We're bidding for a five-year framework to equip state technical colleges with training cells, and we need our own small six-axis industrial arm for it. Figure on 400 a year. It has to carry 6 kg at the tool face, reach 805 mm from the base's turning axis to the wrist centre, repeat within ±0.05 mm, swing at least 150° either way at the base and manage 200°/s at every joint. The workshops have dust and coolant splash, so IP54. Two people move it between rooms, so no more than 45 kg. The tables already have four M10 threads on a 160 mm square, and the grippers use ISO 9409-1-31.5-4-M5.

Our control cabinet is settled: 200 V servo outputs, 24 V for brakes, and one size 10 B plug with 42 poles and earth. Students need an eight-pole M12 socket and 4 mm air near the gripper, and nothing hanging outside that they can catch. The arm mustn't drop when the power goes, and it must still know its position after a ten-week summer break. If the controls fail, the three big joints have to be stopped mechanically. The tender scores repair by the college's own technician, so crash damage at those stops should be fixable without opening a joint.

Build cost should stay under €9,000 without the cabinet. We're a machining and assembly firm. There is about €180,000 for tooling across the whole arm, and four fitters, so no more than two fitter-days each.

---

**What the load asks of each joint**

1. **Worst pose: everything level and stretched out.** The tool face is then 405 + 365 + 92 = 862 mm from the shoulder, so the payload alone gives 6 × 9.81 × 0.862 = 51 N m. With the links and drives I estimate 110 N m at J2 and 43 N m at J3.

| Joint | Holding load, N m | Rated / peak, N m | Speed, °/s |
|---|---|---|---|
| J1 | 0 on a level table | 76 / 170 | 300 |
| J2 | 110 (estimate) | 135 / 280 | 250 |
| J3 | 43 (estimate) | 52 / 95 | 300 |
| J4 | 5.4 from the payload | 16 / 34 | 400 |
| J5 | 5.4 from the payload | 16 / 34 | 350 |
| J6 | 0 if the load is centred | 5.4 / 18 | 600 |

J2 is limited by its motor: 2.39 N m × 81 × 0.7 = 135 N m. The other joints are limited by their reducers. J3 has the least to spare. Its 9 N m lets a 6 kg load's centre lie about 150 mm ahead of the flange.

2. **Strain wave reducers throughout.** One arcminute of backlash in a planetary gearbox at the shoulder would move the tool 862 × 0.00029 = 0.25 mm, five times the repeatability allowed.

**Reaching out and folding back**

3. **Nearly equal links, 405 and 365 mm.** With the shoulder 35 mm ahead of J1 they give the 805 mm reach. Fully folded, the wrist centre comes within about 217 mm of the shoulder. Links of 500 and 270 mm would reach as far, but at the same fold they would stop near 310 mm.

4. **The arm runs between two ears, and forks at the elbow.** A one-sided shoulder saves an ear and a bearing. The cables would then have to pass through the reducer, and the hollow size 32 unit used at J1 is rated at 76 N m against the 110 needed. With two ears, a solid 153 N m unit sits on the left. On the right, a sleeve with a 114 mm bore passes both the harness and the J2 motor.

**Hiding six motors**

5. **J2 drives directly; J1, J3, J4 and J5 use toothed belts.** The J2 motor starts in the arm's barrel, passes through the sleeve and ends 4 mm inside the ear cover. A motor in line with J3 would end about 170 mm from the centre plane, and one in line with J5 about 130 mm. Belts keep those sides within 92 and 65 mm. J6 drives directly, inside the wrist.

6. **Three motor frames.** One 100 W motor serves J4, J5 and J6, and 750 W motors serve J1 and J2. The same support sleeve is used at J3 and J5. This follows from the cost target. Every motor has a brake for power loss. The motors are short ones built to order, for the slim wrist. Their supply is an open risk: a maker must commit to all five years before we bid. The reducers' bolt circles must also be agreed with their supplier before the castings are drilled.

**Six castings and the tooling money**

7. **A356 sand castings for all six links.** Milling the upper arm from solid needs a block of about 547 × 174 × 114 mm, 29 kg, for a link that weighs about 11 kg with its drives. Six sets of die-casting dies would take too much of the €180,000. Sand casting asks for 1.5° of draft, main walls of 4.5 to 5 mm and 2 mm of stock on machined faces.

8. **Joint faces hold by friction.** The highest force per output screw is at J3: 95 / 0.016 / 8 = 742 N each on eight M6. At 8 kN preload and 0.15 friction each holds 1.2 kN. The heads then press on the casting with 8,000 / 44 = 180 MPa, so the drawings must call for A356 in the T6 temper.

9. **Table bolts.** At J2's 280 N m peak, a pair of bolts 160 mm from the other pair takes 280 / (2 × 0.16) = 875 N each. Every kilonewton of thrust at the shoulder, 380 mm up, adds 1.2 kN. Both are light for an M10 of class 8.8, with its proof load of about 34 kN. Two 6 mm dowel holes let the arm be put back in the same place, if the table is given pins.

**Keeping coolant out**

10. **ABS covers, injection moulded.** Eight covers an arm make 3,200 a year. They need seven moulds, because one ear cover fits both sides. Closed-cell foam, 2 mm thick, is squeezed to 1.35 mm under them. In the smaller covers, moulded feet stand on the metal and set that squeeze.

11. **Lip seals at every joint.** At J1 and J4 they run on hardened wear sleeves, elsewhere on the reducers' steel.

**One plug, and the harness inside**

12. **The harness stays inside from base to wrist.** It twists in tubes on J1 and J4, winds round a fixed drum at J2 and passes J3 through a hollow sleeve. An outside hose would be simpler to replace, but students could catch it. At J5 the J6 cores and the wrist's earth run as three flat bands in coils. Their tightest radius is 9.8 mm, eight thicknesses, so their life needs a test.

13. **41 of 42 poles are used:** 18 for motors, 7 for brakes, 16 for encoders. That works because a board in the base shares one encoder supply among six encoders, and the backup cell stays in the arm. The cell gives 3.6 Ah / 0.6 mA = 6,000 h, or 250 days. It comes out on its own hatch.

**When the controls fail**

14. **Renewable stops on J1, J2 and J3.** J1 has a soft 12 mm pin, screwed in from above. At peak torque it takes 170 / 0.08 = 2.1 kN, 8.5 mm from its root, or about 107 MPa. A crash at speed is meant to bend the pin and spare the casting, but that isn't shown. At 300°/s the payload alone brings ½ × 6 × (0.897 × 5.24)² = 66 J. The pin yields fully at 235 × 12³ / 6 = 68 N m, so this would bend it by about 1 rad, before the arm's own share. J2 and J3 have polyurethane buffers that are changed from outside, some of them after a cover is taken off.

**Making**

- Links: sand cast, milled, drilled in jigs, painted.
- Covers and J2 cable drum: injection moulded in ABS and PA6.
- Motor plates, connector panel and cell hatch: laser-cut S235, tapped and zinc plated. Lid and bottom plate: laser-cut aluminium, painted.
- Caps, sleeves, pulleys and tool flange: turned in 6061-T6 or C45.
- J1 and J4 tube guides: sintered PA12, which needs no mould. Their cable tubes: sawn aluminium and turned acetal.
- Stops: J1 block milled from 42CrMo4, J1 pin turned from S235, J3 dog milled from C45.
- Gaskets: die cut from foam or silicone.
- Bought: motors, reducers, belts, bearings, seals, connectors, cell, clips and screws.

**Assembly and service**

1. On benches, in parallel: belt drives, reducers with their input shafts, turret, upper arm, elbow with forearm and wrist, and connector panel.
2. Press the J6 flange pin with the open reducer cup on an anvil, before its wave generator goes in, so that no bearing takes the force.
3. Build J1 into the base, with its belt from below, then bolt on the turret.
4. Slide the upper arm between the ears; fit sleeve, motor and cap. The cap centres the reducer ring before the ring is tightened.
5. Slide the elbow into the fork; fit the J3 reducer, sleeve, stop and belt.
6. Thread the harness, close the covers and set the zeros.

The J3 and J5 belts are reached by taking off one cover. The J1 belt needs the robot lifted off its table, and a new J1 or J4 belt needs the harness drawn back. Two M8 threads in the upper arm take eye bolts.

**Check against the brief**

- 6 kg payload: met on holding torque, with J2 and J3 resting on estimated link masses. Cycle time to be tested.
- 805 mm reach: met.
- ±0.05 mm: to be tested.
- Base swing of 150°: met with the arm raised, ±170°. Toward both ends the controller must be set to bar low poses in which the arm would meet the rear box.
- 200°/s: met; the slowest joint makes 250°/s.
- IP54: to be tested. The right side of J2 and J3 and the left side of J5 have only their bearings' own seals; if these leak, each needs a lip seal outside. The covers' EPDM foam swells in oily coolant and must change to nitrile, and the ABS must be tried for cracking in it.
- 45 kg: to be weighed. The planning figure is 37 kg, summed from the pieces.
- Table threads, tool face, 200 V and 24 V supplies, 42-pole plug: met.
- M12 socket and 4 mm air: met, on top of the forearm.
- Nothing hanging outside: missed between the ports on the forearm and the gripper, where the gripper's own cable and air tube run outside. As far as the ports all is inside. A sleeve clipped to the forearm and the wrist must gather both, with slack for J5: about 40 mm off its axis, 240° takes 40 × 4.19 = 168 mm. This may cost J5 and J6 part of their ranges. Can the colleges accept the loop that is left, or must we pay for a hollow wrist?
- No drop at power loss: brakes on all six joints; holding to be tested.
- Ten weeks' memory: met with a fresh cell, which lasts 250 days without power in all. Nights and weekends count too: with eight hours on each working day for 42 weeks, a year has 365 − 70 = 295 days without power. So the service plan has it changed before each summer and again at midwinter.
- Mechanical stops: missed at J2 and J3, not shown at J1. All three joints have stops, but these two are too weak for a crash at full speed. J1's energy must be summed with the arm and drive, and its pin made thicker if it falls short. Crashes are to be tested on all three. The J3 buffers absorb an estimated 12 J down and 7 J up, against about 24.5 J at full speed. J2's front pad is the same as J3's lower one, but the payload alone can bring it about 36 J. A full-speed crash will damage them. Both joints need renewable crush pieces at their stops, sized for 24.5 + 13 = 37.5 J at J3 and for up to 42 + 16 = 58 J plus the arm's own share at J2 (the payload at 862 mm, swung back; the 13 and 16 J are for a load centred 150 mm ahead of the flange), each with its drive's spin added and the motor still pushing; they may cost a few degrees of travel. The model that follows has neither these pieces nor the sleeve for the gripper's leads, and both hold up its release. J4, J5 and J6 have no hard stops.
- Stop repair without opening a joint: met for the pins, pads and buffers. Missed at J2 and J3 after a full-speed crash, which can go on past them into the castings and reducers. Open at J1 until its pin is shown to hold.
- Technician repair: open at the J1 and J4 belts. Either the harness gets plugs beside these joints, or we must ask the colleges whether our own service may change them.
- 400 a year: the processes suit it; line rate to be tested.
- €9,000 and €180,000: not costed; quotes for parts, patterns and moulds must settle both before the bid. Shared motors and sleeves, sand casting and the single ear-cover mould serve them.
- Two fitter-days: to be tested by timing the first arms. The parallel benches shorten the lead time, not the hours of work.

design.py (build123d, millimetres) builds the pieces and their assembly, and ends with product, the parts list, where each made piece names the folder of its shop programs. Its other words: bodies: what moves as one, the first standing still; joins: how the copies of a body hold; joints: a tree, each at 0 in the pose drawn; couples: gears, screws, belts and cables; cables: drawn only; order: each copy with the way it comes from, and how far; show: about six seconds of the product at work; stands: false if it is held, hung or bolted down; mounted: what a wall, door or bench holds; carries: the load of its use; yearly: how many are made in a year; spec: the ratings, loads, sizes and flows of such a product; drives: what moves each axis; tools: tool points with their payload. Part 1 of 6:

FILE: design.py
"""Six-axis industrial arm, 6 kg payload, 805 reach to the wrist centre."""

import math
from bisect import bisect
from functools import cache
from itertools import accumulate
from typing import NamedTuple

from build123d import *


# ---------------------------------------------------------------- axes
J2_AHEAD, J2_HIGH = 35, 380
ARM_LENGTH = 405  # J2 to J3
J4_OFFSET = 20  # J3 to the forearm's axis
FOREARM_LENGTH = 365  # J3 to the wrist centre, along J4
TOOL_LENGTH = 92  # wrist centre to the tool face
PAYLOAD = 6  # kg
J2_POSE, J3_POSE, J5_POSE = 19.5, -60.5, -90  # from an upright arm and a level forearm; plus is up and back
J1_LIMIT, J4_LIMIT, J5_LIMIT, J6_LIMIT = 170, 170, 120, 360  # each way
J2_LIMITS, J3_LIMITS = (-135, 80), (-61, 190)

# Each link has X along it, Y up or back, and Z across it toward the robot's right.
LEFT, RIGHT = -1, 1
BASE = Location()
TURRET = Location(Plane((0, 0, 0), x_dir=(-1, 0, 0), z_dir=(0, 1, 0)))
ARM = TURRET * Pos(J2_AHEAD, J2_HIGH) * Rot(Z=90 + J2_POSE)
ELBOW = ARM * Pos(ARM_LENGTH, 0) * Rot(Z=J3_POSE - 90)
FOREARM = ELBOW * Pos(0, J4_OFFSET)
WRIST = FOREARM * Pos(FOREARM_LENGTH, 0) * Rot(Z=J5_POSE)

# ---------------------------------------------------------------- shop sizes
STOCK = 2  # on cast faces that are machined
DRAFT = math.tan(math.radians(1.5))
LEAD_IN, DRILL_POINT = 0.5, 0.3  # chamfer of a seat; height of a drill's point over its diameter
GASKET, GASKET_GAP, GASKET_WIDTH = 2, 1.35, 3  # closed-cell foam under the covers: as cut, as squeezed
SHEET, SHEET_GAP = 1, 0.8  # solid rubber under the base's plates, set by the screws' torque
SLIP = 0.02  # off the diameter of a spigot that slides into an H7 bore
PRESS = 0.02  # of a bearing's inner ring on a tight journal: m5
PIN_PRESS, TRACK_PRESS = 0.03, 0.15  # off the reamed hole of a stop pin; off the bore of a wear sleeve
BOND, RING_AIR = 0.06, 0.3  # round and behind a bonded outer ring, which lines up with its reducer while its retaining compound sets
FLOAT = 0.2  # off the pilot of a support sleeve, which lines up with its reducer before it is screwed tight
PITCH = {3: 0.5, 4: 0.7, 5: 0.8, 6: 1, 8: 1.25, 12: 1, 16: 1.5, 24: 1.5}
CLEAR = {3: 3.4, 4: 4.5, 5: 5.5, 6: 6.6, 10: 11}
CAP_HEAD = {3: (5.5, 2.5), 4: (7, 3), 5: (8.5, 4), 6: (10, 5)}  # ISO 4762: diameter, key
SUNK_HEAD = {3: (6.72, 2), 4: (8.96, 2.5)}  # ISO 10642
M4_MOUTH = 9.2  # the countersink for M4
M4_UNDER = (M4_MOUTH - SUNK_HEAD[4][0]) / 2
BUTTON_HEAD = {3: (5.7, 2), 4: (7.6, 2.5), 5: (9.5, 3)}  # ISO 7380
SET_SCREW = {3: 4, 4: 6}  # ISO 4026: length
WASHER = {4: (4.3, 9, 0.8), 5: (5.3, 10, 1)}  # ISO 7089
WIDE_WASHER, TOOTHED_WASHER = (5.3, 15, 1.2), (4.3, 8, 0.5)  # ISO 7093 M5, DIN 6798 A M4
CORD_DEEP, CORD_WIDE = 0.8, 1.3  # an O-ring's seat, over its cord
SEAL_CONE = math.tan(math.radians(20))  # of the lead-in over which a seal's lip passes
EARTH_SEAT, ZERO_MARK, ZERO_MARK_DEEP = 16, 2, 1.5  # the bare face under an earth lug; the paired dimples of each joint


# The motors are of the short kind that servo makers build to order for robots. Their lengths and the reducers' bolt circles are no one supplier's
class Motor(NamedTuple):
    """AC servo. The flange's face lies on z = 0 and the shaft points up."""
    watts: int
    torque: float
    frame: float
    flange: float
    pilot: float
    pilot_high: float
    pcd: float
    screw: int
    screws: int
    shaft: float
    shaft_long: float
    key: float
    end_screw: int
    stator: float
    brake: float
    encoder: float
    grams: tuple  # stator, rotor, brake, encoder
    plug: tuple  # the power plug: wide, proud
    plug_turn: float  # from the encoder's plug round to it
    cap: float = 0  # diameter of a round encoder cap, beside which the power plug stands on the brake's back

    @property
    def long(self):
        return self.stator + self.brake + self.encoder


MOTOR_80 = Motor(750, 2.39, 80, 8, 70, 3, 90, 6, 4, 19, 35, 6, 6, 52, 30, 26, (1250, 520, 560, 110), (14, 10), 180)
MOTOR_60 = Motor(400, 1.27, 60, 7, 50, 3, 70, 5, 4, 14, 26, 5, 5, 54, 28, 24, (760, 290, 360, 80), (12, 8), 0)
MOTOR_40 = Motor(100, 0.32, 40, 6, 30, 2.5, 46, 4, 2, 8, 18, 3, 3, 40, 22, 16, (250, 90, 150, 40), (10, 7), 45)
J2_SERVO = MOTOR_80._replace(cap=44)
PLUG_LONG, ENCODER_PLUG = 12, (10, 5)  # of the keyed plugs on each motor; wide, proud


class Hollow(NamedTuple):
    """Hollow strain wave unit. The flange seats on z = 0 and the output looks up."""
    size: int
    ratio: int
    rated: float
    od: float
    flange: float
    pcd: float
    screw: int
    body: float
    depth: float
    out_z: float
    long: float
    bore: float
    shaft: float
    out_d: float
    out_pcd: float
    out_screw: int
    in_d: float
    in_pcd: float
    in_screw: int
    grams: tuple  # housing, output, input
    screws: int = 12
    out_screws: int = 12

    @property
    def in_z(self):
        return self.out_z + 1 - self.long


J1_UNIT = Hollow(32, 50, 76, 147, 11, 132, 5, 115, 32.5, 25, 65.5, 36, 44, 97, 72, 5, 54, 45, 4, (3060, 900, 400))
J4_UNIT = Hollow(17, 50, 16, 84, 7, 74, 3, 64, 28.5, 20, 56.5, 19, 24, 54, 40, 3, 32, 25.5, 3, (680, 200, 120))
INPUT_SCREWS, INPUT_THREAD = 6, 6


class Gearhead(NamedTuple):
    """Strain wave unit with a crossed roller bearing at its output. The flange lies under z = 0 and the output looks up."""
    kind: str
    size: int
    ratio: int
    rated: float
    od: float
    flange: float
    pcd: float
    screw: int
    screws: int
    body: float
    out_z: float
    out_d: float
    out_pcd: float
    out_screw: int
    out_screws: int
    in_z: float  # the pulley's seat, or the floor that the motor's shaft bears on
    grams: tuple  # housing, output, wave generator
    proud: float = 3  # of the output, over the housing
    recess: float = 0  # centres the cap on its input side


J2_UNIT = Gearhead("high-torque hat", 32, 80, 153, 142, 24, 132, 5, 12, 110, 18, 110, 100, 5, 16, -7, (1250, 1200, 330), recess=100)
J3_UNIT = Gearhead("high-torque cup", 20, 100, 52, 93, 10, 82, 5, 8, 72, 28, 56, 32, 6, 8, -13.5, (560, 280, 140), recess=56)
J5_UNIT = Gearhead("flat", 17, 100, 16, 65, 6.5, 58, 3, 8, 50, 18, 44, 28, 4, 8, -8.5, (170, 110, 75), recess=46)
J6_UNIT = Gearhead("cup", 14, 50, 5.4, 55, 18, 49, 3, 6, 55, 16, 42, 29, 3, 12, -8, (180, 155, 45), proud=16)
UNIT_GAP, UNIT_THREAD = 0.3, 12
HAT_RECESS, HAT_RECESS_DEEP = J2_UNIT.recess, 3
WAVE_SPAN = {J2_UNIT: (-14, -1), J3_UNIT: (-8, 0), J5_UNIT: (-3, 3), J6_UNIT: (-15, -7)}  # where the wave generator's bearing lies
CUP_FLOOR = {J2_UNIT: 7, J3_UNIT: 18, J5_UNIT: 9, J6_UNIT: 7}  # where the flexspline's cup ends
LIP_LEAD = {J2_UNIT: 3.5, J3_UNIT: 2.2, J5_UNIT: 0.6, J6_UNIT: 0.8}  # how far under the seal's track that cone starts, a side
CLOCK_PIN, CLOCK_PIN_R, CLOCK_PIN_PROUD = (3, 8), 9, 3.5  # sets the tool flange's angle on the J6 output
CLOCK_PLAY = 0.15  # of that pin, each way along its radial slot, so that the recess alone centres the flange

TOOTH = {  # round-tooth belts by pitch: back, land, half a tooth; the groove's width, depth and tip radius
    3: (0.799, 0.381, [(0.354, 1.148), (0.653, 0.944), (0.877, 0.553), (1.1, 0)], 1.9, 1.28, 0.3),
    5: (1.168, 0.572, [(0.58, 1.942), (1.069, 1.608), (1.436, 0.969), (1.8, 0)], 3.2, 2.16, 0.5)}
GROOVE_FLARE = 0.1  # of each flank, from the groove's round root to its tip radius


class Stage(NamedTuple):
    """A toothed belt from a motor's flanged pulley to a plain one."""
    motor: Motor
    pitch: float
    wide: float
    teeth: int
    small: int
    large: int
    plate: float  # under the motor
    air: float  # from the motor's face to the hub
    hub: float
    hub_long: float
    set_screw: int
    face: float  # of the plain pulley
    lip: float = 1

    def radius(self, teeth):
        return teeth * self.pitch / (2 * math.pi)

    @property
    def centres(self):
        c, r1, r2 = self.teeth * self.pitch / 2, self.radius(self.small), self.radius(self.large)
        for _ in range(30):
            a = math.asin((r1 - r2) / c)
            c = (self.teeth * self.pitch - r1 * (math.pi + 2 * a) - r2 * (math.pi - 2 * a)) / (2 * math.cos(a))
        return c

    @property
    def middle(self):
        """From the motor's face to the middle of the belt."""
        return self.air + self.hub_long + self.lip + self.wide / 2 + BELT_PLAY


BELT_PLAY, PULLEY_PILOT, PULLEY_EDGE = 0.5, 1.5, 0.3
J1_BELT = Stage(MOTOR_80, 5, 15, 75, 25, 40, 6, 6.5, 33, 9, 4, 15)
J3_BELT = Stage(MOTOR_60, 5, 9, 84, 24, 24, 5, 4.5, 27, 10, 4, 10)
J4_BELT = Stage(MOTOR_40, 3, 6, 55, 25, 40, 4, 3.5, 17, 5, 3, 7)
J5_BELT = J4_BELT._replace(teeth=93, large=25, hub_long=7.5)


class Ring(NamedTuple):
    bore: float
    od: float
    wide: float


J1_BEARING, J2_BEARING, SUPPORT_BEARING, INPUT_BEARING = Ring(60, 78, 10), Ring(120, 150, 16), Ring(40, 52, 7), Ring(12, 21, 5)
J1_SEAL, J2_SEAL, J3_SEAL = Ring(174, 190, 8), Ring(142, 152, 6), Ring(72, 82, 6)
J4_SEAL, J5_SEAL, J6_SEAL = Ring(70, 88, 6), Ring(50, 58, 4), Ring(42, 57, 4)
J1_TRACK, J4_TRACK = Ring(173, J1_SEAL.bore, 11), Ring(69, J4_SEAL.bore, 7)  # hard, ground wear sleeves; the other lips run on their reducers
J2_CAP_RING, J2_WEB_RING, J6_MOTOR_RING = (88, 2), (MOTOR_80.pilot, 1.5), (MOTOR_40.pilot, 1)  # O-rings of the grease rooms: bore, cord
INPUT_RINGS, FLANGE_RING = {J3_UNIT: (62, 1.5), J5_UNIT: (49, 1)}, (10, 1.5)  # under the input caps; under the tool flange
INPUT_SEAL, INPUT_SEAL_ROOM, INPUT_LEAD, CAP_HUB = Ring(15, 21, 3), 4.5, 0.6, 26  # in the J3 and J5 caps, outside the bearing
CUP_PLUG, CUP_PRESS = (18, 5, 0.7), 0.12  # DIN 443, closes the J5 output over the shaft's end screw: its bore, height and sheet; its oversize
INPUT_KEY, KEY_SUNK, KEY_AT = (4, 10), 2.5, 15  # DIN 6885 A 4 x 4 x 10 in the J3 and J5 pulleys' shafts; its middle, from the cap's face

# ---------------------------------------------------------------- base
FOOT, FOOT_THICK, FOOT_CORNER, FOOT_HOLES = 190, 12, 15, 160
BOLT_SEAT, BOLT_SEAT_D, BOLT_SEAT_R = 11, 80, 142  # the faced seats of the foot bolts' washers, open to the corners
DOWEL, DOWEL_AT = 6, (62, 85)
BASE_R, BASE_WALL, FOOT_BLEND, BOX_BLEND = 93, 5, 7, 14
LIP_R, LIP_FROM, LIP_TOP = 105, 183, 208
COLLAR_TOP, J1_SEAT_HIGH, TOP_DECK = 221, 200, 12
BOX_END, BOX_HALF, BOX_TOP, BOX_EDGE = 171, 58, 190, 12
RIM_THICK, RIM_WIDE, BOTTOM_PLATE = 12, 14, 3
DECK, DECK_THICK, DECK_WEB = 68, 14, 5  # carries the J1 motor and bearing
DECK_WINDOW = 34  # four cable ways in the deck
PANEL_HALF, PANEL_LOW, PANEL_HIGH, PANEL_THICK, PANEL_LAP = 49, 5, 181, 4, 12
GUIDE_SPOTS, GUIDE_POST, GUIDE_THICK, GUIDE_R, GUIDE_HIGH = [(-56, 15), (-56, -15)], 35, 4, 22, 13  # steadies the J1 cable tube
MARK_LUG, MARK_WIDE, MARK_PIN = 8, 16, 3
RATING_FROM, RATING_ANGLE, RATING_LOW, RATING_HIGH, RATING_THICK = -121, 48, 66, 132, 0.5

# ---------------------------------------------------------------- turret
TURRET_LOW, TURRET_TOP, TURRET_FLOOR, TURRET_WALL = 209.5, 275, 10, 5
TURRET_DECK, TURRET_DECK_THICK, EAR_ROOT = 234, 8, 50  # the floor round the hub, and the inner faces of the ears, which stand on it
TURRET_ROWS = [(207, -103, 103, -103, 103, 2, 0), (228, -102, 102, -102, 102, 2, 0), (255, -81, 98, -99, 99, 2.1, 0),
               (275, -56, 86, -90, 90, 2.2, 0), (291, -36, 58, -66, 66, 2.3, 0)]
EAR_LEAN = 15
EAR_WAY = Vector(1, 0).rotate(Axis.Z, 270 - EAR_LEAN)  # from J2 down the ear
EAR_RIM = [(J2_AHEAD, J2_HIGH, 80), (J2_AHEAD + 91 * EAR_WAY.X, J2_HIGH + 91 * EAR_WAY.Y, 50)]
EAR_SEAT, EAR_IN, EAR_LEDGE, EAR_PAD, EAR_OUT = 55, 56.5, 60, 69, 112
EAR_BLEND, EAR_BLENDS = 15, [((52, 266), (73, 267.5)), ((-37, 289), (-54, 299.5))]  # into the dome: radius; each corner and its centre
EAR_TAPER = [(0, 0), (10, 0.5), (28, 5), (51.2, 13.5)]  # height above the gasket, inset
EAR_SCREW_ANGLES = [90 * k - EAR_LEAN for k in range(3)]
EAR_WINDOW, EAR_FOOT_INSET = (6, 260, 30, 26), 7.5  # in the right ear: x, y, wide, high; from the rim to the pad's lower end
CHANNEL_HALF, TURRET_OPENING, LID_HALF, LID_THICK, LID_SCREWS = 47, 84, (49, 46), 2, (41, 38)
LID_GASKET, LID_SPACER, LID_SPACER_D = 3, 2, 6  # thicker foam, for an as-cast face
CHANNEL_RELIEF, CHANNEL_BLEND = 2.5, 8  # in front of the lid, for the arm at its lowest; its radius into the ears
J1_TUBE, J1_TUBE_WALL, J1_TUBE_LONG, TUBE_SOCKET = 34, 2, 196, 9

# ---------------------------------------------------------------- upper arm
ARM_RIM = [(0, 0, 80), (98, -108, -58), (255, -360, -330), (ARM_LENGTH, 0, 57), (340, -92, 150), (160, 238, -195)]
ARM_CROWN = [(0, 0, 83), (100, -110, -56), (245, -373, -330), (ARM_LENGTH, 0, 59), (338, -88, 150), (160, 244, -195)]
ARM_COVER_FROM, ARM_COVER_R = 68, 82  # its lower end, round the barrel
ARM_PAD_RIM = [(183, -28, 9), *ARM_RIM[2:5], (183, 35, 9)]
BARREL_HALF, ARM_LEDGE, ARM_PAD, CHEEK_IN, ARM_ROOM, ARM_WALL = 54, 48, 57, 45, 42, 5
ARM_ROOF = [(105, 54), (165, 64.5), (230, 82.5), (290, 88)]  # along the arm, the cover's face
ARM_TAPER = [(0, 0), (10, 0.4), (25, 2.8), (42, 7.5)]
FORK_FLOOR, SCOOP_R, SCOOP_HIGH = 308, 80, 38.5
FORK_SLOPE_FROM, FORK_SLOPE = 12, 14  # behind this the floor falls away from the elbow cover, by so many degrees
LIFT_X, LIFT_Z, LIFT_BOSS, LIFT_PLUG = 282, 20, (18, 15), (8, 10)  # two threads in the arm's back for M8 eye bolts, DIN 580
J2_WEB_FROM, J2_WEB, J2_PILOT = -13, 10, 3
J3_SEAT_Z, J3_SLEEVE_Z, J3_PLATE_Z, J3_MOTOR_Y = 52, 53, 50.5, 11
ARM_SCREW_ANGLES = (-64, 70)  # round J3
ARM_SCREW_X, ARM_END_SCREW_X = 196, 96
TOOLING_HOLES = [(120, -24), (120, 24)]
CHEEK_HOLES, CHEEK_PLUG = [(338, -20), (338, 38)], (6, 10)  # tooling holes that open into the fork, and the set screws that close them
OVAL, OVAL_HIGH = (50, 21), 4
COVER_WALL, COVER_PLAY, COVER_EDGE, COVER_SCREW, RIM_SCREW_UP = 3, 0.5, 4, 3, 6

# ---------------------------------------------------------------- elbow
ELBOW_ROWS = [(-60, -52, 80, -42, 42, 4.6, 0), (20, -52, 80, -42, 42, 4.6, 0), (76, -38, 79, -42.5, 42.5, 3.8, 0),
              (122, -30, 73, -48, 48, 2.5, 0), (156, -28, 68, -48, 48, 2, 0)]
ELBOW_END = 58
J4_SEAM, J4_MARK, J4_SEAT_X, J4_BULKHEAD = 154, 3.5, 127, 13
ELBOW_HALF, ELBOW_WALL, ELBOW_RIM, ELBOW_COVER_TO = 43, 4.5, 48, 118
ELBOW_SCREW_SPOTS = [(-25, 34), (42, 35.5), (106, 37)]
ELBOW_OVAL, ELBOW_OVAL_X, ELBOW_OVAL_TOP, OVAL_HOLES = (28, 17), (13, 63), 83, 13
J3_FLOOR, J4_POST_Y, J4_POST_Z = 8, 56, 28
J4_GUIDE_X, J4_GUIDE_Z, J4_GUIDE_SPAN, J4_GUIDE_R, J4_GUIDE_TOP = 65, 26, (62, 79), 13, 10.6  # steadies the J4 cable tube: its screws, its bush
J4_GUIDE_WING, J4_GUIDE_PLAY = (12, 4), 0.4  # wide, thick; on the tube's diameter
WELL, WELL_FLOOR, SMALL_WALL = 6.6, 3, 2.5  # screw wells and walls of the small covers
WELL_FOOT = 5.4  # stands through the gasket on the casting, and so sets the squeeze

# ---------------------------------------------------------------- forearm
FOREARM_SEAM = J4_SEAM + 1
FOREARM_ROWS = [(FOREARM_SEAM - STOCK, -47, 47, -47, 47, 2, 0), (166, -47, 47, -47, 47, 2.1, 0), (192, -46, 46, -50, 50, 3.6, 0),
                (235, -46, 46, -58, 58, 7, 0), (310, -42, 42, -60, 60, 8, 0), (404, -39, 39, -60, 60, 8, 0)]
FOREARM_END = 39
FOREARM_HALF, FOREARM_WALL, FOREARM_FLANGE, FORK_HALF, FORK_ROOT = 44, 4.5, 8, 35.5, 72
FOREARM_COVER_RIM = [(208, 0, 36), (246, 0, 43), (FOREARM_LENGTH, 0, 37), (246, 0, 43)]
FOREARM_COVER_OUT = {LEFT: 58, RIGHT: 65}
FOREARM_TAPER = {LEFT: [(0, 0), (14, 1.2)], RIGHT: [(0, 0), (8, 0.4), (14, 2.6), (20, 8.5)]}  # height above the gasket, inset
FOREARM_ROOF = {LEFT: (170, 235), RIGHT: (170, 248)}  # where the cover's face starts to rise, and ends
FOREARM_SCREWS = [(198, 28), (238, 35), (289, 34.5)]
WRIST_SCREWS = [(319, 10)]  # two more on the left
J5_RING, J5_BOSS, J5_RING_DEEP = 60, 36, 1.5
TIP_SCREW_R, TIP_SCREW_ANGLES = 23.5, (-22.5, 22.5)  # hold the covers' wrist ends: two on the right, one under a flush cap in the left one's ring
TIP_CAP_D, TIP_CAP = 6.8, 1.8  # across, thick
PORT_X, PORT_Z, PORT_Y = 237, 12, 45
DIMPLE_AT, DIMPLE, DIMPLE_DEEP = (176, 47, -9), 4, 3
FORK_HOLE, FORK_PLUG, FORK_PLUG_LONG = 48, 50, 6
J4_TUBE, J4_TUBE_BORE, J4_TUBE_LONG, J4_TUBE_PRESS = 18, 16, 82, 0.09
J4_COLLAR, J4_COLLAR_THICK = 23, 1.5  # of the tube, shut in between forearm and reducer
J5_PLATE_SUNK, J5_PAD = 3, 6

# ---------------------------------------------------------------- wrist
WRIST_ROWS, WRIST_COVER_ROOM = ([(x, -y, y, -z, z, n, 0) for x, y, z, n in rows] for rows in (
    [(-47, 19.5, 22, 3.2), (-46, 22.6, 25, 3.2), (-43.5, 26, 28, 3.3), (-39, 29.3, 30.6, 3.5), (-30, 32.8, 32.7, 3.8), (0, 36, 33, 4), (26, 35, 33, 3.4),
     (54, 32, 32, 2.1), (72, 31.5, 31.5, 2)],
    [(-44.5, 18.8, 21.2, 3.2), (-43.8, 21.2, 23.6, 3.2), (-41.8, 24, 26, 3.3), (-37.8, 27, 28.3, 3.5), (-29, 30.4, 30.2, 3.8)]))
WRIST_HALF, WRIST_BOSS_R, WRIST_BACK, WRIST_NOSE, WRIST_SCREW_Y = 34, 33, -31, 70, 26.5
J6_WALL_FROM, J6_WALL, WRIST_ROOM = 36, 8, (-25, 21.5, 23)
FLANGE_D, FLANGE_THICK = 63, 16
TOOL_SPIGOT, TOOL_RECESS, TOOL_RECESS_DEEP, TOOL_PCD, TOOL_SCREW, TOOL_PIN = 40, 20, 6, 31.5, 5, 5  # ISO 9409-1-31.5-4-M5

# ---------------------------------------------------------------- end stops, with polyurethane buffers
# The controller brakes each axis before its limit; the stops take an overrun. After a crash they are renewed, all from outside; but at full speed it can go on past those of J2 and J3 into castings and reducers, until both have crush pieces.
J1_STOP_R, J1_STOP_PIN, J1_BUFFER = 80, (12, 40), Ring(11.5, 18, 10)  # a soft steel pin, which bends in a crash; it is screwed in from above, behind the arm
J1_STOP_HIGH, J1_STOP_THREAD, J1_STOP_BOSS = 262, 24, 40  # its seat in the turret
J1_STOP_COLLAR, J1_STOP_KEY, J1_STOP_HEAD = (30, 2.5), 19, 7  # diameter, thick; its hexagon
STOP_FOOT, STOP_FOOT_THICK, STOP_WALL, STOP_WALL_FROM, STOP_HIGH = (58, 71, 23), 8, 7, 62, 21  # the block that it meets: from, to, half across
J2_STOP_AT, J2_STOP_PIN, J2_BUFFER = (-20, 295), (12, 120), Ring(12, 24, 2 * CHANNEL_HALF)  # a pin through both ears
J2_STOP, J2_LUG_R, J2_LUG_LONG, J2_LUG_HALF = 81, 108, 53, 20  # where the lug on the arm's back meets it
PAD, PAD_WEB = Ring(5.5, 30, 12), 3  # a screwed bumper, for J2 forward and J3 down
J2_PAD_AT, J2_PAD_LEAN, J2_RIB_X = (79.5, 259.5), 41, 118  # the pad in the turret's front, and the arm's rib over it
J3_STOPS, J3_OVERRUN = (-63, 192), 5  # where the J3 buffers are met; the groove's spare length below, in degrees
J3_PAD_AT = (107, -24)  # down: a pad under the elbow meets the arm's scoop
J3_STOP_R, J3_GROOVE_WIDE, J3_GROOVE_DEEP = 42, 14, 14  # up: the end of a groove in the elbow meets a buffer on a steel dog in the right cheek
J3_DOG_NOSE, J3_DOG_FACE, J3_DOG_HEEL, J3_DOG_SCREWS = 234, 258, 268, (212, 290)  # angles round J3; the groove ends short of the elbow cover's rear screw
J3_DOG_FLANGE, J3_DOG_FIT, J3_DOG_AIR, J3_BUFFER_THICK = (16, 4), 0.1, 0.5, 15  # wide, thick; off the window; to the groove

# ---------------------------------------------------------------- turned pieces and plates
SLEEVE_OD, SLEEVE_FLANGE, SLEEVE_PCD, SLEEVE_SCREWS, SLEEVE_PILOT, SLEEVE_BORE, SLEEVE_REACH = 66, 3, 59.5, 6, 53, 36, 10.5
J5_LINER = Ring(32, SLEEVE_BORE, 20)  # keeps the J5 coil off the steel
SHOULDER_OD, SHOULDER_FLANGE, SHOULDER_PCD, SHOULDER_SCREWS, SHOULDER_PILOT, SHOULDER_BORE = 146, 5, 136, 8, 126, 114  # the J2 motor passes
CAP_OD, CAP_FLANGE, CAP_PCD, CAP_SCREWS, CAP_WALL = 118, 4, 109, 4, 8
GUARD, GUARD_TAPER, GUARD_TABS, GUARD_TAB = Ring(86, 90, 61), 2.4, (120, 210, 300), (12, 4)  # stands still between the J2 motor and the harness; its tabs: wide, thick
SLOT_TRAVEL = 4  # of each motor plate, to tension its belt
BOARD, BOARD_HOLES, BOARD_THICK, BOARD_HIGH, STANDOFF = (70, 42), (62, 34), 1.6, 146, 5
CONNECTOR, CONNECTOR_HOLES, CONNECTOR_CUT, CONNECTOR_HIGH = (93, 43, 29), (83, 32), (60, 35), 38  # size 10 B bulkhead housing
PORT_HIGH, PORT_PITCH, CELL, CELL_HIGH = 88, 34, (17.5, 50.5), 113  # ER17505 cell
HATCH, HATCH_WINDOW, HATCH_HOLES = (78, 29), (58, 21), 68  # carries the cell, and comes off the panel from outside
EARTH_BAR, BAR_HIGH, BAR_HOLES, BAR_WAYS, BAR_PITCH = (70, 9, 6), 61, 63, 10, 5.5  # one terminal for each earth conductor
SOCKET_THREAD, UNION_THREAD, PORT_TAIL, NUT_THICK = 16, 12, 15, 3
HARNESS_CLIP, ARM_CLIP, FOREARM_CLIP, WRIST_CLIP, CLIP_BAND = 19, 16, 14, 8, 1.2  # each a little under the bundle that it grips
POST, EAR_POST, POST_STUD, POST_THREAD = 30, 10, 5, 8  # the M5 standoffs under the clips
MOTOR_TIE_Z, MOTOR_TIE = -47, (2.5, 1)  # from the motor's face; wide, thick
MOTOR_TIE_LEADS = {MOTOR_40: {"encoder": (22.8, 205), "power": (22, 225)}, MOTOR_60: {"encoder": (33.3, 164), "power": (33, 180)}}  # radius and angle of the cables under it
J2_TIE_AT, J2_TIE_LOOP, J2_TIE_BORE = (35.5, 112.5), (-4.5, -8, 9), 11  # on the back of the J2 motor: radius and angle of its screw; from there to its loop
TIE_ANGLE, TIE_LOOP = 345, (-11.5, -8, 15)  # on the shoulder sleeve; from the tie's screw to the middle of its loop
CONNECTOR_FLANGE, CONNECTOR_TAIL, HOLDER_FLOOR = 4, 10, 2.5
LUG_THICK, LUG_BARREL, LUG_LONG = 0.75, 4.2, 11


# ================================================================ sculpted bodies
def section(x, y0, y1, z0, z1, n, mid, slope):
    """The outline across X at x: y0 to y1 wide at height mid, z0 to z1 high. n: 2 an ellipse, 3 full, 6 nearly square."""
    y, half, edges = (y0 + y1) / 2, (y1 - y0) / 2, []
    for high in (z1 - mid, z0 - mid):
        lean = min(slope * abs(high), 0.6 * half)
        turns = [k * math.pi / 400 for k in range(401)]
        rise = [abs(math.sin(t)) ** (2 / n) if 0 < k < 400 else 0 for k, t in enumerate(turns)]
        fine = [Vector(x, y + (half - lean * r) * math.copysign(abs(math.cos(t)) ** (2 / n), math.cos(t)), mid + high * r) for t, r in zip(turns, rise)]
        run = [0, *accumulate((b - a).length for a, b in zip(fine, fine[1:]))]
        spots = [(bisect(run, s := run[-1] * k / 12) - 1, s) for k in range(1, 12)]
        points = [fine[0], *(fine[i] + (fine[i + 1] - fine[i]) * ((s - run[i]) / (run[i + 1] - run[i])) for i, s in spots), fine[-1]]
        ways = [Vector(0, -lean, way * high).normalized() * (run[-1] / 12) for way in (1, -1)]
        edges.append(Edge.make_spline(points, ways, parameters=list(range(13)), scale=False))
    return Wire(edges)


def rounded(row, depth):
    """Rows that close an end over depth, like a barrel about Z."""
    x, y0, y1, z0, z1, n, mid = row
    y, out = (y0 + y1) / 2, []
    for f in (0.12, 0.2, 0.3, 0.4, 0.5, 0.6, 0.7, 0.8, 0.87, 0.93, 0.97, 0.99, 1):
        fz = 1 - (1 - f) ** 4 * 0.4
        out.append((x + depth * (1 - math.sqrt(1 - f * f)), y + (y0 - y) * f, y + (y1 - y) * f, mid + (z0 - mid) * fz, mid + (z1 - mid) * fz, n, mid))
    return out


def even(rows):
    """Rows at even steps, on curves that pass through the given ones and never overshoot them."""
    steps = [math.hypot(b[0] - a[0], max(abs(v - u) for u, v in zip(a[1:5], b[1:5]))) for a, b in zip(rows, rows[1:])]
    rates = [[(v - u) / h for u, v in zip(a, b)] for a, b, h in zip(rows, rows[1:], steps)]
    slopes = [rates[0], *([2 * p * q / (p + q) if p * q > 0 else 0 for p, q in zip(a, b)] for a, b in zip(rates, rates[1:])), rates[-1]]
    out, count = [], min(max(round(sum(steps) / 9), 16), 32) if sum(steps) > 150 else round(sum(steps) / 4) + 3
    for i in range(count):
        s, k = i * sum(steps) / (count - 1), 0
        while k < len(steps) - 1 and s > steps[k]:
            s, k = s - steps[k], k + 1
        t, h = s / steps[k], steps[k]
        out.append([(1 + 2 * t) * (1 - t) ** 2 * a + t * (1 - t) ** 2 * h * p + t * t * (3 - 2 * t) * b + t * t * (t - 1) * h * q
                    for a, b, p, q in zip(rows[k], rows[k + 1], slopes[k], slopes[k + 1])])
    return out


def body(rows, wall=0.0, start=None, end=None, draft=DRAFT, at=Plane.XY):
    """A smooth solid along X through rows (x, y0, y1, z0, z1, n, mid). With wall: the room inside it."""
    if wall:
        near = [(rows[max(k - 1, 0)], rows[min(k + 1, len(rows) - 1)]) for k in range(len(rows))]
        rows = [(r[0], *(r[i] + wall * math.hypot(1, (b[i] - a[i]) / (b[0] - a[0])) * (1 if i % 2 else -1) for i in range(1, 5)), *r[5:])
                for r, (a, b) in zip(rows, near)]
    for way, depth in ((1, start), (-1, end)):
        if depth:
            first, *rest = rows[::way]
            rows = (rounded((first[0] + way * wall, *first[1:]), way * (depth - wall)) + rest)[::way]
    widest = max(r[2] - r[1] for r in rows)  # a round end leans more, to keep its draft
    return Solid.make_loft([at * section(*r, draft * max(1, 0.7 * widest / (r[2] - r[1]))) for r in even(rows)])


def rim(circles, inset=0.0, z=0.0):
    """The outline that runs anticlockwise round circles (x, y, r) like a belt; it is hollow where r is negative."""
    wheels, runs = [(Vector(x, y, z), r - inset) for x, y, r in circles], []
    for (a, r), (b, s) in zip(wheels, wheels[1:] + wheels[:1]):
        turn = math.atan2((b - a).Y, (b - a).X) - math.acos((r - s) / (b - a).length)
        out = Vector(math.cos(turn), math.sin(turn))
        runs.append((a + out * r, b + out * s))
    return Wire([edge for (p, q), (after, _) in zip(runs, runs[1:] + runs[:1])
                 for edge in (Edge.make_line(p, q), Edge.make_tangent_arc(q, q - p, after))])


def oblong(x0, x1, y0, y1, r):
    """Circles for the rim of a rectangle with round corners."""
    return [(x0 + r, y0 + r, r), (x1 - r, y0 + r, r), (x1 - r, y1 - r, r), (x0 + r, y1 - r, r)]


def stack(circles, *levels):
    """A loft along Z through one rim at levels (z, inset)."""
    return Solid.make_loft([rim(circles, inset, z) for z, inset in levels], ruled=len(levels) == 2)


def prism(circles, z0, z1, inset=0.0):
    return Solid.extrude(Face(rim(circles, inset, z0)), (0, 0, z1 - z0))


def drafted(circles, z0, z1, inset=0.0):
    """Like a prism, narrowing from z0 to z1."""
    return stack(circles, (z0, inset), (z1, inset + DRAFT * abs(z1 - z0)))


def block(x0, x1, y0, y1, z0, z1):
    return Solid.make_box(abs(x1 - x0), abs(y1 - y0), abs(z1 - z0), Plane((min(x0, x1), min(y0, y1), min(z0, z1))))


def rod(place, d, z0, z1, d1=None):
    """A cylinder, or with d1 a cone, along the z of a place."""
    plane = Plane(place).offset(z0)
    plane = plane if z1 > z0 else -plane
    return Solid.make_cone(d / 2, d1 / 2, abs(z1 - z0), plane) if d1 else Solid.make_cylinder(d / 2, abs(z1 - z0), plane)


def boss(place, d, z0, z1):
    """A round boss that narrows from z0 to z1."""
    return rod(place, d, z0, z1, d - 2 * DRAFT * abs(z1 - z0))


def half_section(*profile):
    """A sketch through points (r, z), to revolve about Z."""
    return Face(Wire.make_polygon([(r, 0, z) for r, z in profile]))


def turned(*profile):
    return Solid.revolve(half_section(*profile), 360, Axis.Z)


def eased(*profile, by=LEAD_IN):
    """An anticlockwise half section with a chamfer on each square outside corner."""
    points, out = [Vector(p) for p in profile], []
    for a, b, c in zip(points[-1:] + points, points, points[1:] + points[:1]):
        u, v, size = (b - a).normalized(), (c - b).normalized(), min(by, (b - a).length / 3, (c - b).length / 3)
        out += [b - u * size, b + v * size] if u.cross(v).Z > 0.99 and b.X else [b]
    return [(round(p.X, 3), round(p.Y, 3)) for p in out]


# ================================================================ machined features
WAYS = {"+X": ((1, 0, 0), (0, 1, 0)), "-X": ((-1, 0, 0), (0, 1, 0)), "+Y": ((0, 1, 0), (1, 0, 0)),
        "-Y": ((0, -1, 0), (1, 0, 0)), "+Z": ((0, 0, 1), (1, 0, 0)), "-Z": ((0, 0, -1), (1, 0, 0))}
OUT = {LEFT: "-Z", RIGHT: "+Z"}
OVER = Rot(X=180)


def at(x, y, z, up="+Z"):
    """A place whose z points along up."""
    z_dir, x_dir = WAYS[up] if up in WAYS else (up, (0, 0, 1))
    return Location(Plane((x, y, z), x_dir=x_dir, z_dir=z_dir))


def circle(place, pcd, count, start=0.0, leave=()):
    return [place * Rot(Z=start + 360 * k / count) * Pos(pcd / 2, 0) for k in range(count) if k not in leave]


def corners(place, x, y):
    return [place * Pos(i * x, j * y) for i, j in ((-1, -1), (1, -1), (1, 1), (-1, 1))]


def raised(places, by, turn=Location()):
    return [place * Pos(0, 0, by) * turn for place in places]


class Holes(NamedTuple):
    """Holes that run down the z of each place. kind: "clear", "blind", "fit" (H7), "reamed" (blind H7), "tap" (blind) or "tap through"."""
    name: str
    places: list
    d: float
    deep: float
    kind: str = "clear"
    mouth: float = 0  # diameter of a 90 degree countersink or lead-in

    @property
    def threaded(self):
        return self.deep + (2 * PITCH[self.d] if self.kind == "tap through" else 0)

    @property
    def drilled(self):
        return self.threaded + (3.2 * PITCH[self.d] + 0.1 * self.d if "tap" in self.kind else 1 + DRILL_POINT * self.d if self.kind == "reamed" else 0)


class Seat(NamedTuple):
    """A flat face: what stands above the area, up to rise, is milled away."""
    name: str
    area: Face
    up: str
    rise: float = STOCK + 1


class Bevel(NamedTuple):
    """A 45 degree lead-in round the end of a spigot, which stands under its place."""
    name: str
    place: Location
    d: float
    size: float = LEAD_IN


def bore(name, place, d, deep, kind="fit", lead_in=LEAD_IN):
    return Holes(name, [place], d, deep, kind, d + 2 * lead_in if kind == "fit" else 0)


def ring_seat(place, size):
    """The rebate for an O-ring at the mouth of a bore."""
    return bore("O-ring seat", place, size[0] + 2 * CORD_WIDE * size[1], CORD_DEEP * size[1], "clear")


def arc_slot(first, last, wide, z=0.0):
    """A slot with round ends on the circle of the J3 stop, anticlockwise between two angles."""
    with BuildSketch(Plane.XY.offset(z)) as slot:
        SlotArc(Edge.make_circle(J3_STOP_R, start_angle=first, end_angle=last), wide)
    return slot.sketch.face()


def zero_marks(*places, d=ZERO_MARK):
    """Each lines up with its fellow on the next link when the joint is at zero."""
    return Holes("zero marks", raised(places, 1), d, ZERO_MARK_DEEP + 1, "blind")


def disc(place, d, hole=0):
    return Face(Wire.make_circle(d / 2, Plane(place)), [Wire.make_circle(hole / 2, Plane(place))] if hole else [])


def cutters(feature):
    """The solids that a seat, a bevel or a set of holes takes away."""
    if isinstance(feature, Seat):
        return [Solid.extrude(feature.area, Vector(WAYS[feature.up][0]) * feature.rise)]
    f, r = feature, feature.d / 2
    if isinstance(f, Bevel):
        return [f.place * turned((r + 0.2, -f.size - 0.2), (r + 0.2, 0.2), (r - f.size - 0.2, 0.2))]
    top = [(f.mouth / 2 + 0.6, 0.6), (r, r - f.mouth / 2)] if f.mouth else [(r, 0)]
    core = r - PITCH[f.d] / 2 if "tap" in f.kind else r - 0.1 if f.kind == "reamed" else 0
    point = [(core, -f.threaded), (core, DRILL_POINT * 2 * core - f.drilled)] if core else []
    hole = turned((0, top[0][1]), *top, (r, -f.threaded), *point, (0, -f.drilled))
    return [place * hole for place in f.places]


def machine(*features):
    """Cuts seats and holes into the part that is being built."""
    add([solid for feature in features for solid in cutters(feature)], mode=Mode.SUBTRACT)


def motor_holes(motor, place):
    return circle(place, motor.pcd, motor.screws, 135)


def belt_frame(motor_seat, stage, toward):
    """The middle of a belt on its motor's axis, with x toward a point of the driven axis."""
    plane = Plane(motor_seat).offset(stage.middle)
    way = Vector(toward) - plane.origin
    return Location(Plane(plane.origin, x_dir=way - plane.z_dir * way.dot(plane.z_dir), z_dir=plane.z_dir))


# ================================================================ seats of the units, each in its link
J1_SEAT = at(0, 0, J1_SEAT_HIGH)
J1_OUT_HIGH = J1_SEAT_HIGH + J1_UNIT.out_z
J1_BLOCK = J1_SEAT * Pos(0, 0, J1_UNIT.flange) * Rot(Z=180)
J1_MOTOR = at(J1_BELT.centres, 0, DECK, "-Z")
J2_SEAT = at(0, 0, J2_WEB_FROM - J2_UNIT.out_z)
J2_MOTOR = at(0, 0, J2_WEB_FROM + J2_WEB, "-Z")
J3_SEAT = at(ARM_LENGTH, 0, -J3_SEAT_Z)
J3_MOTOR_X = ARM_LENGTH - math.sqrt(J3_BELT.centres ** 2 - J3_MOTOR_Y ** 2)
J3_MOTOR = at(J3_MOTOR_X, J3_MOTOR_Y, -J3_PLATE_Z, "-Z")
J3_SLEEVE = at(ARM_LENGTH, 0, J3_SLEEVE_Z)
J3_PAD_SEAT, J3_DOG_SEAT = at(*J3_PAD_AT, 0, "-Y"), at(ARM_LENGTH, 0, ARM_PAD)
J4_SEAT = at(J4_SEAT_X, J4_OFFSET, 0, "+X")
J4_OUT_X = J4_SEAT_X + J4_UNIT.out_z
J4_MOTOR_X = J4_SEAT_X + J4_UNIT.in_z + PULLEY_PILOT - J4_BELT.face / 2 - J4_BELT.middle
J4_MOTOR = at(J4_MOTOR_X, J4_OFFSET + J4_BELT.centres, 0, "+X")
J5_SEAT = at(FOREARM_LENGTH, 0, FOREARM_HALF, "-Z")
J5_MOTOR_X = FOREARM_LENGTH - J5_BELT.centres
J5_MOTOR = at(J5_MOTOR_X, 0, FOREARM_HALF - J5_PLATE_SUNK)
J5_SLEEVE = at(FOREARM_LENGTH, 0, -FOREARM_HALF, "-Z")
J6_MOTOR = at(J6_WALL_FROM, 0, 0, "+X") * Rot(Z=90)
J6_SEAT = J6_MOTOR * Pos(0, 0, J6_WALL + J6_UNIT.flange)

# Lock screws of the motor plates, about each motor's axis.
J1_PLATE_SCREWS = [(x, way * y) for x, y in ((-50, 33), (50, 27)) for way in (-1, 1)]  # all beside the belt
J3_PLATE_SCREWS = [(x, y) for x in (-43, 41) for y in (-11, 11)]
J4_PLATE_SCREWS = [(J4_POST_Y - J4_OFFSET - J4_BELT.centres, y) for y in (-J4_POST_Z, J4_POST_Z)]
J5_PLATE_SCREWS = [(x, y) for x in (-34, 32) for y in (-6, 6)]
J1_POST_SPOT = (-44, 14)  # inside the belt


# ================================================================ base
J1_PLATE_RIM = oblong(-59, 57, -41, 41, 6)
PANEL = Location(Plane((BOX_END, 0, 0), x_dir=(0, 1, 0), z_dir=(1, 0, 0)))  # x across, y up
PANEL_RIM = oblong(-PANEL_HALF, PANEL_HALF, PANEL_LOW, PANEL_HIGH, 6)
PANEL_SCREWS = [PANEL * Pos(side * (PANEL_HALF - 6), high) for side in (LEFT, RIGHT) for high in (68, 133, 174)]
PANEL_SCREWS += [PANEL * Pos(side * 25, PANEL_LOW + 5.5) for side in (LEFT, RIGHT)]
BOTTOM_DEEP = BOTTOM_PLATE + SHEET_GAP + 0.2
BOTTOM_SCREWS = circle(at(0, 0, BOTTOM_DEEP, "-Z"), 2 * BASE_R - 23, 6, 0, leave=[0])
BOTTOM_SCREWS += [at(x, side * (BOX_HALF - 9.5), BOTTOM_DEEP, "-Z") for x in (105, 156) for side in (LEFT, RIGHT)]
DECK_NOTCH = 17  # half the way for the encoder cables
DECK_WINDOWS = [Rot(Z=angle) * Pos(J1_UNIT.pcd / 2, 0) for angle in (75, 135, -135, -75)]
MARK_R = LIP_R + MARK_LUG / 2 - 1
J1_PLATE_HOLES = Holes("J1 motor plate screws", [J1_MOTOR * Pos(x, y) for x, y in J1_PLATE_SCREWS], 5, DECK_THICK, "tap through")
GUIDE_HOLES = Holes("posts of the tube guide", [at(x, y, DECK, "-Z") for x, y in GUIDE_SPOTS], 5, DECK_THICK, "tap through")
BASE_EARTH = Holes("earth screw", [at(-17, 64, DECK, "-Z")], 4, DECK_THICK, "tap through")
DECK_PADS = J1_PLATE_HOLES.places + GUIDE_HOLES.places + BASE_EARTH.places


def base_plan(inset, longer=0):
    """The rim of the base's body and box, seen from below."""
    neck = math.sqrt((BASE_R + BOX_BLEND + 0.05) ** 2 - (BOX_HALF + BOX_BLEND) ** 2)
    return rim([(0, 0, BASE_R), (neck, -BOX_HALF - BOX_BLEND, -BOX_BLEND), (BOX_END + longer - 20, 20 - BOX_HALF, 20),
                (BOX_END + longer - 20, BOX_HALF - 20, 20), (neck, BOX_HALF + BOX_BLEND, -BOX_BLEND)], inset)


@cache
def base_outside():
    """The base as it is cast, before its room is cored; it is drawn from the sand along Y."""
    half, collar = FOOT / 2, J1_SEAL.bore / 2 + STOCK
    with BuildPart() as base:
        revolve(half_section(
            (0, 5), (BASE_R, 5), (BASE_R, LIP_FROM - 14), (LIP_R, LIP_FROM), (LIP_R, LIP_TOP - 2), (LIP_R - 3, LIP_TOP + 1.5),
            (collar, LIP_TOP + 2.5), (collar, COLLAR_TOP + 1.5), (0, COLLAR_TOP + 5)), Axis.Z)
        lean = DRAFT * half * 0.7
        with BuildSketch(Plane.YZ):  # the foot
            Polygon((-half, -STOCK), (half, -STOCK), (half, FOOT_THICK), (0, FOOT_THICK + lean), (-half, FOOT_THICK), align=None)
        foot = extrude(amount=half + lean, both=True, mode=Mode.PRIVATE)
        with BuildSketch() as plan:
            Polygon((-half, -half), (half, -half), (half + lean, 0), (half, half), (-half, half), (-half - lean, 0), align=None)
            fillet([v for v in plan.vertices() if abs(v.Y) > 1], FOOT_CORNER)
        bounds = extrude(amount=2 * FOOT_THICK, both=True, mode=Mode.PRIVATE)
        with BuildSketch(Plane.XZ):  # its blend into the body
            Polygon((0, 5), (BASE_R + FOOT_BLEND - 0.1, 5), (BASE_R + FOOT_BLEND - 0.1, FOOT_THICK + FOOT_BLEND), (0, FOOT_THICK + FOOT_BLEND), align=None)
            with Locations((BASE_R + FOOT_BLEND - 0.1, FOOT_THICK + FOOT_BLEND)):
                Circle(FOOT_BLEND, mode=Mode.SUBTRACT)
        add((foot + revolve(axis=Axis.Z, mode=Mode.PRIVATE)) & bounds)
        box = stack(oblong(40, BOX_END + 1, -30, BOX_TOP, BOX_EDGE + 1), (0, -DRAFT * BOX_HALF), (BOX_HALF, 0))
        box = box.fillet(BOX_EDGE, box.faces().sort_by(Axis.Z)[-1].edges()) & block(0, 300, -STOCK, 300, 0, BOX_HALF)
        add([Plane.XZ * box, Plane.XZ * box.mirror(Plane.XY)])
        extrude(Face(Pos(0, 0, 5) * base_plan(0.05, -30)), amount=LIP_FROM - 11, dir=(0, 0, 1))  # its blend into the body
        lug = oblong(-LIP_R - MARK_LUG, -LIP_R + 6, LIP_TOP - 14, LIP_TOP + 1.5, 3)  # zero mark
        add([Plane.XZ * drafted(lug, 0, way * MARK_WIDE / 2) for way in (LEFT, RIGHT)])
    return base.part

@cache
def base_room():
    """What the core leaves free, out through the top, the bottom and the rear."""
    inner, deck, recess = BASE_R - BASE_WALL, J1_SEAT_HIGH - TOP_DECK, J1_UNIT.od / 2 + 1.5
    with BuildPart() as room:
        revolve(half_section(
            (0, RIM_THICK), (inner - 3, RIM_THICK), (inner, RIM_THICK + 3), (inner, LIP_FROM - 12), (LIP_R - 6, LIP_FROM + 2), (LIP_R - 6, LIP_TOP - 9),
            (LIP_R - 9, LIP_TOP - 6), (recess + 9, LIP_TOP - 6), (recess - 1, deck), (J1_UNIT.body / 2 - STOCK, deck),
            (J1_UNIT.body / 2 - STOCK, J1_SEAT_HIGH + STOCK), (recess - STOCK, J1_SEAT_HIGH + STOCK), (recess - STOCK, COLLAR_TOP + 30), (0, COLLAR_TOP + 30)), Axis.Z)
        box = block(45, BOX_END - BASE_WALL - 1, BASE_WALL - BOX_HALF, BOX_HALF - BASE_WALL, RIM_THICK, BOX_TOP - BASE_WALL)
        add(box.fillet(BOX_EDGE - BASE_WALL, box.edges()))
        extrude(Face(Pos(0, 0, -30) * base_plan(RIM_WIDE + 1, RIM_WIDE - 6.5)), amount=RIM_THICK + 32, dir=(0, 0, 1))
        add(PANEL * prism(oblong(PANEL_LAP - PANEL_HALF, PANEL_HALF - PANEL_LAP, PANEL_LOW + PANEL_LAP + 1, PANEL_HIGH - PANEL_LAP, 6), -10, 30))
        add(block(-LIP_R, BOX_END - BASE_WALL, -LIP_R, LIP_R, DECK + 2, DECK + 2 + DECK_WEB), mode=Mode.SUBTRACT)
        add(rod(BASE, J1_BEARING.od + 14, DECK - STOCK, DECK + DECK_THICK), mode=Mode.SUBTRACT)
        add([rod(place, 15, STOCK, -DECK_THICK) for place in DECK_PADS], mode=Mode.SUBTRACT)
        add(rod(BASE, J1_BEARING.od - 4 - 2 * STOCK, DECK - 5, DECK + DECK_THICK + 5))
        add([J1_MOTOR * prism(way, 5, -DECK_THICK - 5) for way in (oblong(-43, 43, -43, 43, 9), oblong(-53, 0, -10, 10, 4))])  # for the motor and its plug
        add(block(J1_BELT.centres, BOX_END - BASE_WALL + 1, -DECK_NOTCH, DECK_NOTCH, DECK - 1, DECK + 10))
        add([rod(place, DECK_WINDOW, DECK - 1, DECK + 10) for place in DECK_WINDOWS])
    return room.part


FOOT_PLACES = corners(at(0, 0, FOOT_THICK), FOOT_HOLES / 2, FOOT_HOLES / 2)
J1_FLANGE_HOLES = Holes("J1 reducer screws", circle(J1_SEAT, J1_UNIT.pcd, J1_UNIT.screws, 15), J1_UNIT.screw, TOP_DECK + 3, "tap through")
BOLT_SEATS = [Seat("seat of a foot bolt", disc(place, BOLT_SEAT_D), "+Z", 6) for place in circle(at(0, 0, BOLT_SEAT), 2 * BOLT_SEAT_R, 4, 45)]
STOP_WALL_RIM = [(STOP_WALL_FROM + STOP_WALL / 2, 0, STOP_WALL / 2), (J1_STOP_R, 0, STOP_WALL / 2)]
BASE_BELOW = [
    Seat("foot", Face(rim(oblong(-FOOT / 2 - 8, BOX_END + 8, -FOOT / 2 - 6, FOOT / 2 + 6, 5))), "-Z", 6),
    Seat("seat of the bottom plate", Face(Pos(0, 0, BOTTOM_DEEP) * base_plan(3)), "-Z", BOTTOM_DEEP),
    Holes("pads of the deck", raised(DECK_PADS, STOCK + 1), EARTH_SEAT, STOCK + 1),
    Seat("face of the bearing seat", disc(at(0, 0, DECK), J1_BEARING.od + 16), "-Z"),
    bore("J1 bearing seat", at(0, 0, DECK, "-Z"), J1_BEARING.od + BOND, J1_BEARING.wide + RING_AIR),
    bore("bearing shoulder", at(0, 0, DECK + J1_BEARING.wide, "-Z"), J1_BEARING.od - 4, DECK_THICK - J1_BEARING.wide, "clear"),
    Holes("bottom plate screws", BOTTOM_SCREWS, 3, RIM_THICK - BOTTOM_DEEP + 1, "tap through"),
    Holes("bolt holes", raised(FOOT_PLACES, -FOOT_THICK, OVER), CLEAR[10], FOOT_THICK + 2),
    Holes("dowel holes", [at(way * DOWEL_AT[0], way * DOWEL_AT[1], 0, "-Z") for way in (-1, 1)], DOWEL, FOOT_THICK + 2, "fit")]
BASE_ABOVE = [
    Seat("top of the collar", disc(at(0, 0, COLLAR_TOP), J1_SEAL.bore + 10), "+Z", 6),
    Seat("ledge and wear sleeve seat", disc(at(0, 0, LIP_TOP), 2 * (LIP_R + MARK_LUG + 3), J1_TRACK.bore), "+Z", COLLAR_TOP - LIP_TOP),
    bore("room for the J1 flange", at(0, 0, COLLAR_TOP), J1_UNIT.od + 3, COLLAR_TOP - J1_SEAT_HIGH, "clear"),
    bore("J1 reducer seat", J1_SEAT, J1_UNIT.body, TOP_DECK),
    Bevel("collar", at(0, 0, COLLAR_TOP), J1_TRACK.bore, 1.5),
    Seat("notch of the stop block", J1_BLOCK * Face(rim(STOP_WALL_RIM, -0.05)), "+Z", STOP_HIGH),
    J1_FLANGE_HOLES,
    Holes("zero pin", [at(-MARK_R, 0, LIP_TOP)], MARK_PIN, 8, "blind")]
BASE_REAR = [
    Seat("panel face", PANEL * Face(rim(oblong(-BOX_HALF - 3, BOX_HALF + 3, -3, BOX_TOP + 5, 3))), "+X", 4),
    Holes("panel screws", PANEL_SCREWS, 4, 10, "tap through")]


def make_base():
    with BuildPart() as base:
        add(base_outside())
        add(base_room(), mode=Mode.SUBTRACT)
        machine(*BASE_BELOW, *BASE_ABOVE, *BASE_REAR, *BOLT_SEATS, J1_PLATE_HOLES, GUIDE_HOLES, BASE_EARTH)
    return base.part


# ================================================================ turret
UPRIGHT = Plane((0, 0, 0), x_dir=(0, 1, 0), z_dir=(0, 0, 1))
PAD_INSET = COVER_WALL + COVER_PLAY
EAR_PAD_RIM = [(J2_AHEAD, J2_HIGH, EAR_RIM[0][2] - PAD_INSET), (*EAR_RIM[1][:2], EAR_RIM[1][2] - EAR_FOOT_INSET)]
TURRET_FOOT = at(0, J1_OUT_HIGH, 0, "-Y")
LID_SEAT = at(0, TURRET_TOP, 0, "+Y")
J1_STOP_SEAT = at(-J1_STOP_R, J1_STOP_HIGH, 0, "+Y")
J2_PAD_SEAT = at(*J2_PAD_AT, 0, tuple(Vector(0, 1).rotate(Axis.Z, -J2_PAD_LEAN))) * Pos(0, 0, -PAD.wide)


def ear(side, z):
    return at(J2_AHEAD, J2_HIGH, side * z, OUT[side])


def rim_screw(x, y, r, angle, z):
    """The place of a screw that enters a round rim from the side."""
    way = Vector(math.cos(math.radians(angle)), math.sin(math.radians(angle)))
    return at(x + r * way.X, y + r * way.Y, z, tuple(way))


def ear_screws(side):
    return [rim_screw(*EAR_RIM[0], angle, side * (EAR_LEDGE + RIM_SCREW_UP)) for angle in EAR_SCREW_ANGLES]


@cache
def turret_outside():
    """The turret as it is cast, with the room between its ears still full; it is drawn from the sand along Z."""
    with BuildPart() as turret:
        add(body(TURRET_ROWS, draft=0, at=UPRIGHT))
        lug = oblong(LIP_R - 8, LIP_R + MARK_LUG, TURRET_LOW - 1.5, TURRET_LOW + 9, 3)  # zero mark
        add([drafted(lug, 0, side * MARK_WIDE / 2) for side in (LEFT, RIGHT)])
        for side in (LEFT, RIGHT):
            add(stack(EAR_RIM, (side * (EAR_PAD + STOCK), 1.2), (side * EAR_OUT, 0)), mode=Mode.SUBTRACT)
            add(stack(EAR_RIM, (0, -DRAFT * EAR_LEDGE), (side * (EAR_PAD + STOCK), DRAFT * (EAR_PAD + STOCK - EAR_LEDGE))))
            for corner, centre in EAR_BLENDS:
                add(boss(Pos(corner), 2 * EAR_BLEND, 0, side * EAR_LEDGE) - boss(Pos(centre), 2 * EAR_BLEND, side * EAR_LEDGE, 0))
    return turret.part


@cache
def turret_gap():
    """The room between the ears, in which the upper arm swings."""
    with BuildPart() as gap:
        add(block(-150, 160, TURRET_TOP, J2_HIGH + 120, -EAR_IN, EAR_IN))
        with BuildSketch():
            Polygon((52, TURRET_TOP), (57, TURRET_TOP - CHANNEL_RELIEF), (160, TURRET_TOP - CHANNEL_RELIEF), (160, TURRET_TOP), align=None)
        extrude(amount=EAR_IN, both=True)
        add(Plane.YZ * prism(oblong(TURRET_TOP - CHANNEL_RELIEF, J2_HIGH + 130, -EAR_IN, EAR_IN, CHANNEL_BLEND), -150, 160), mode=Mode.INTERSECT)
        with BuildSketch(mode=Mode.PRIVATE) as gusset:  # under the arm's barrel
            Polygon((46, TURRET_TOP), (18, TURRET_TOP + 28), (-20, TURRET_TOP + 43), (-60, TURRET_TOP + 43), (-60, TURRET_TOP), align=None)
            with Locations((J2_AHEAD, J2_HIGH)):
                Circle(ARM_CROWN[0][2] + 2.5, mode=Mode.SUBTRACT)
        for side in (LEFT, RIGHT):
            add(Solid.extrude(Pos(0, 0, side * CHANNEL_HALF) * gusset.face(), (0, 0, side * (EAR_IN - CHANNEL_HALF))), mode=Mode.SUBTRACT)
        add(rod(ear(LEFT, EAR_SEAT), J2_UNIT.od + 2, -1.5, 3), mode=Mode.SUBTRACT)
        add(rod(J2_PAD_SEAT, PAD.od + 2, 0, 60, PAD.od + 12))  # the pad's pocket, with room for it to bulge
    return gap.part
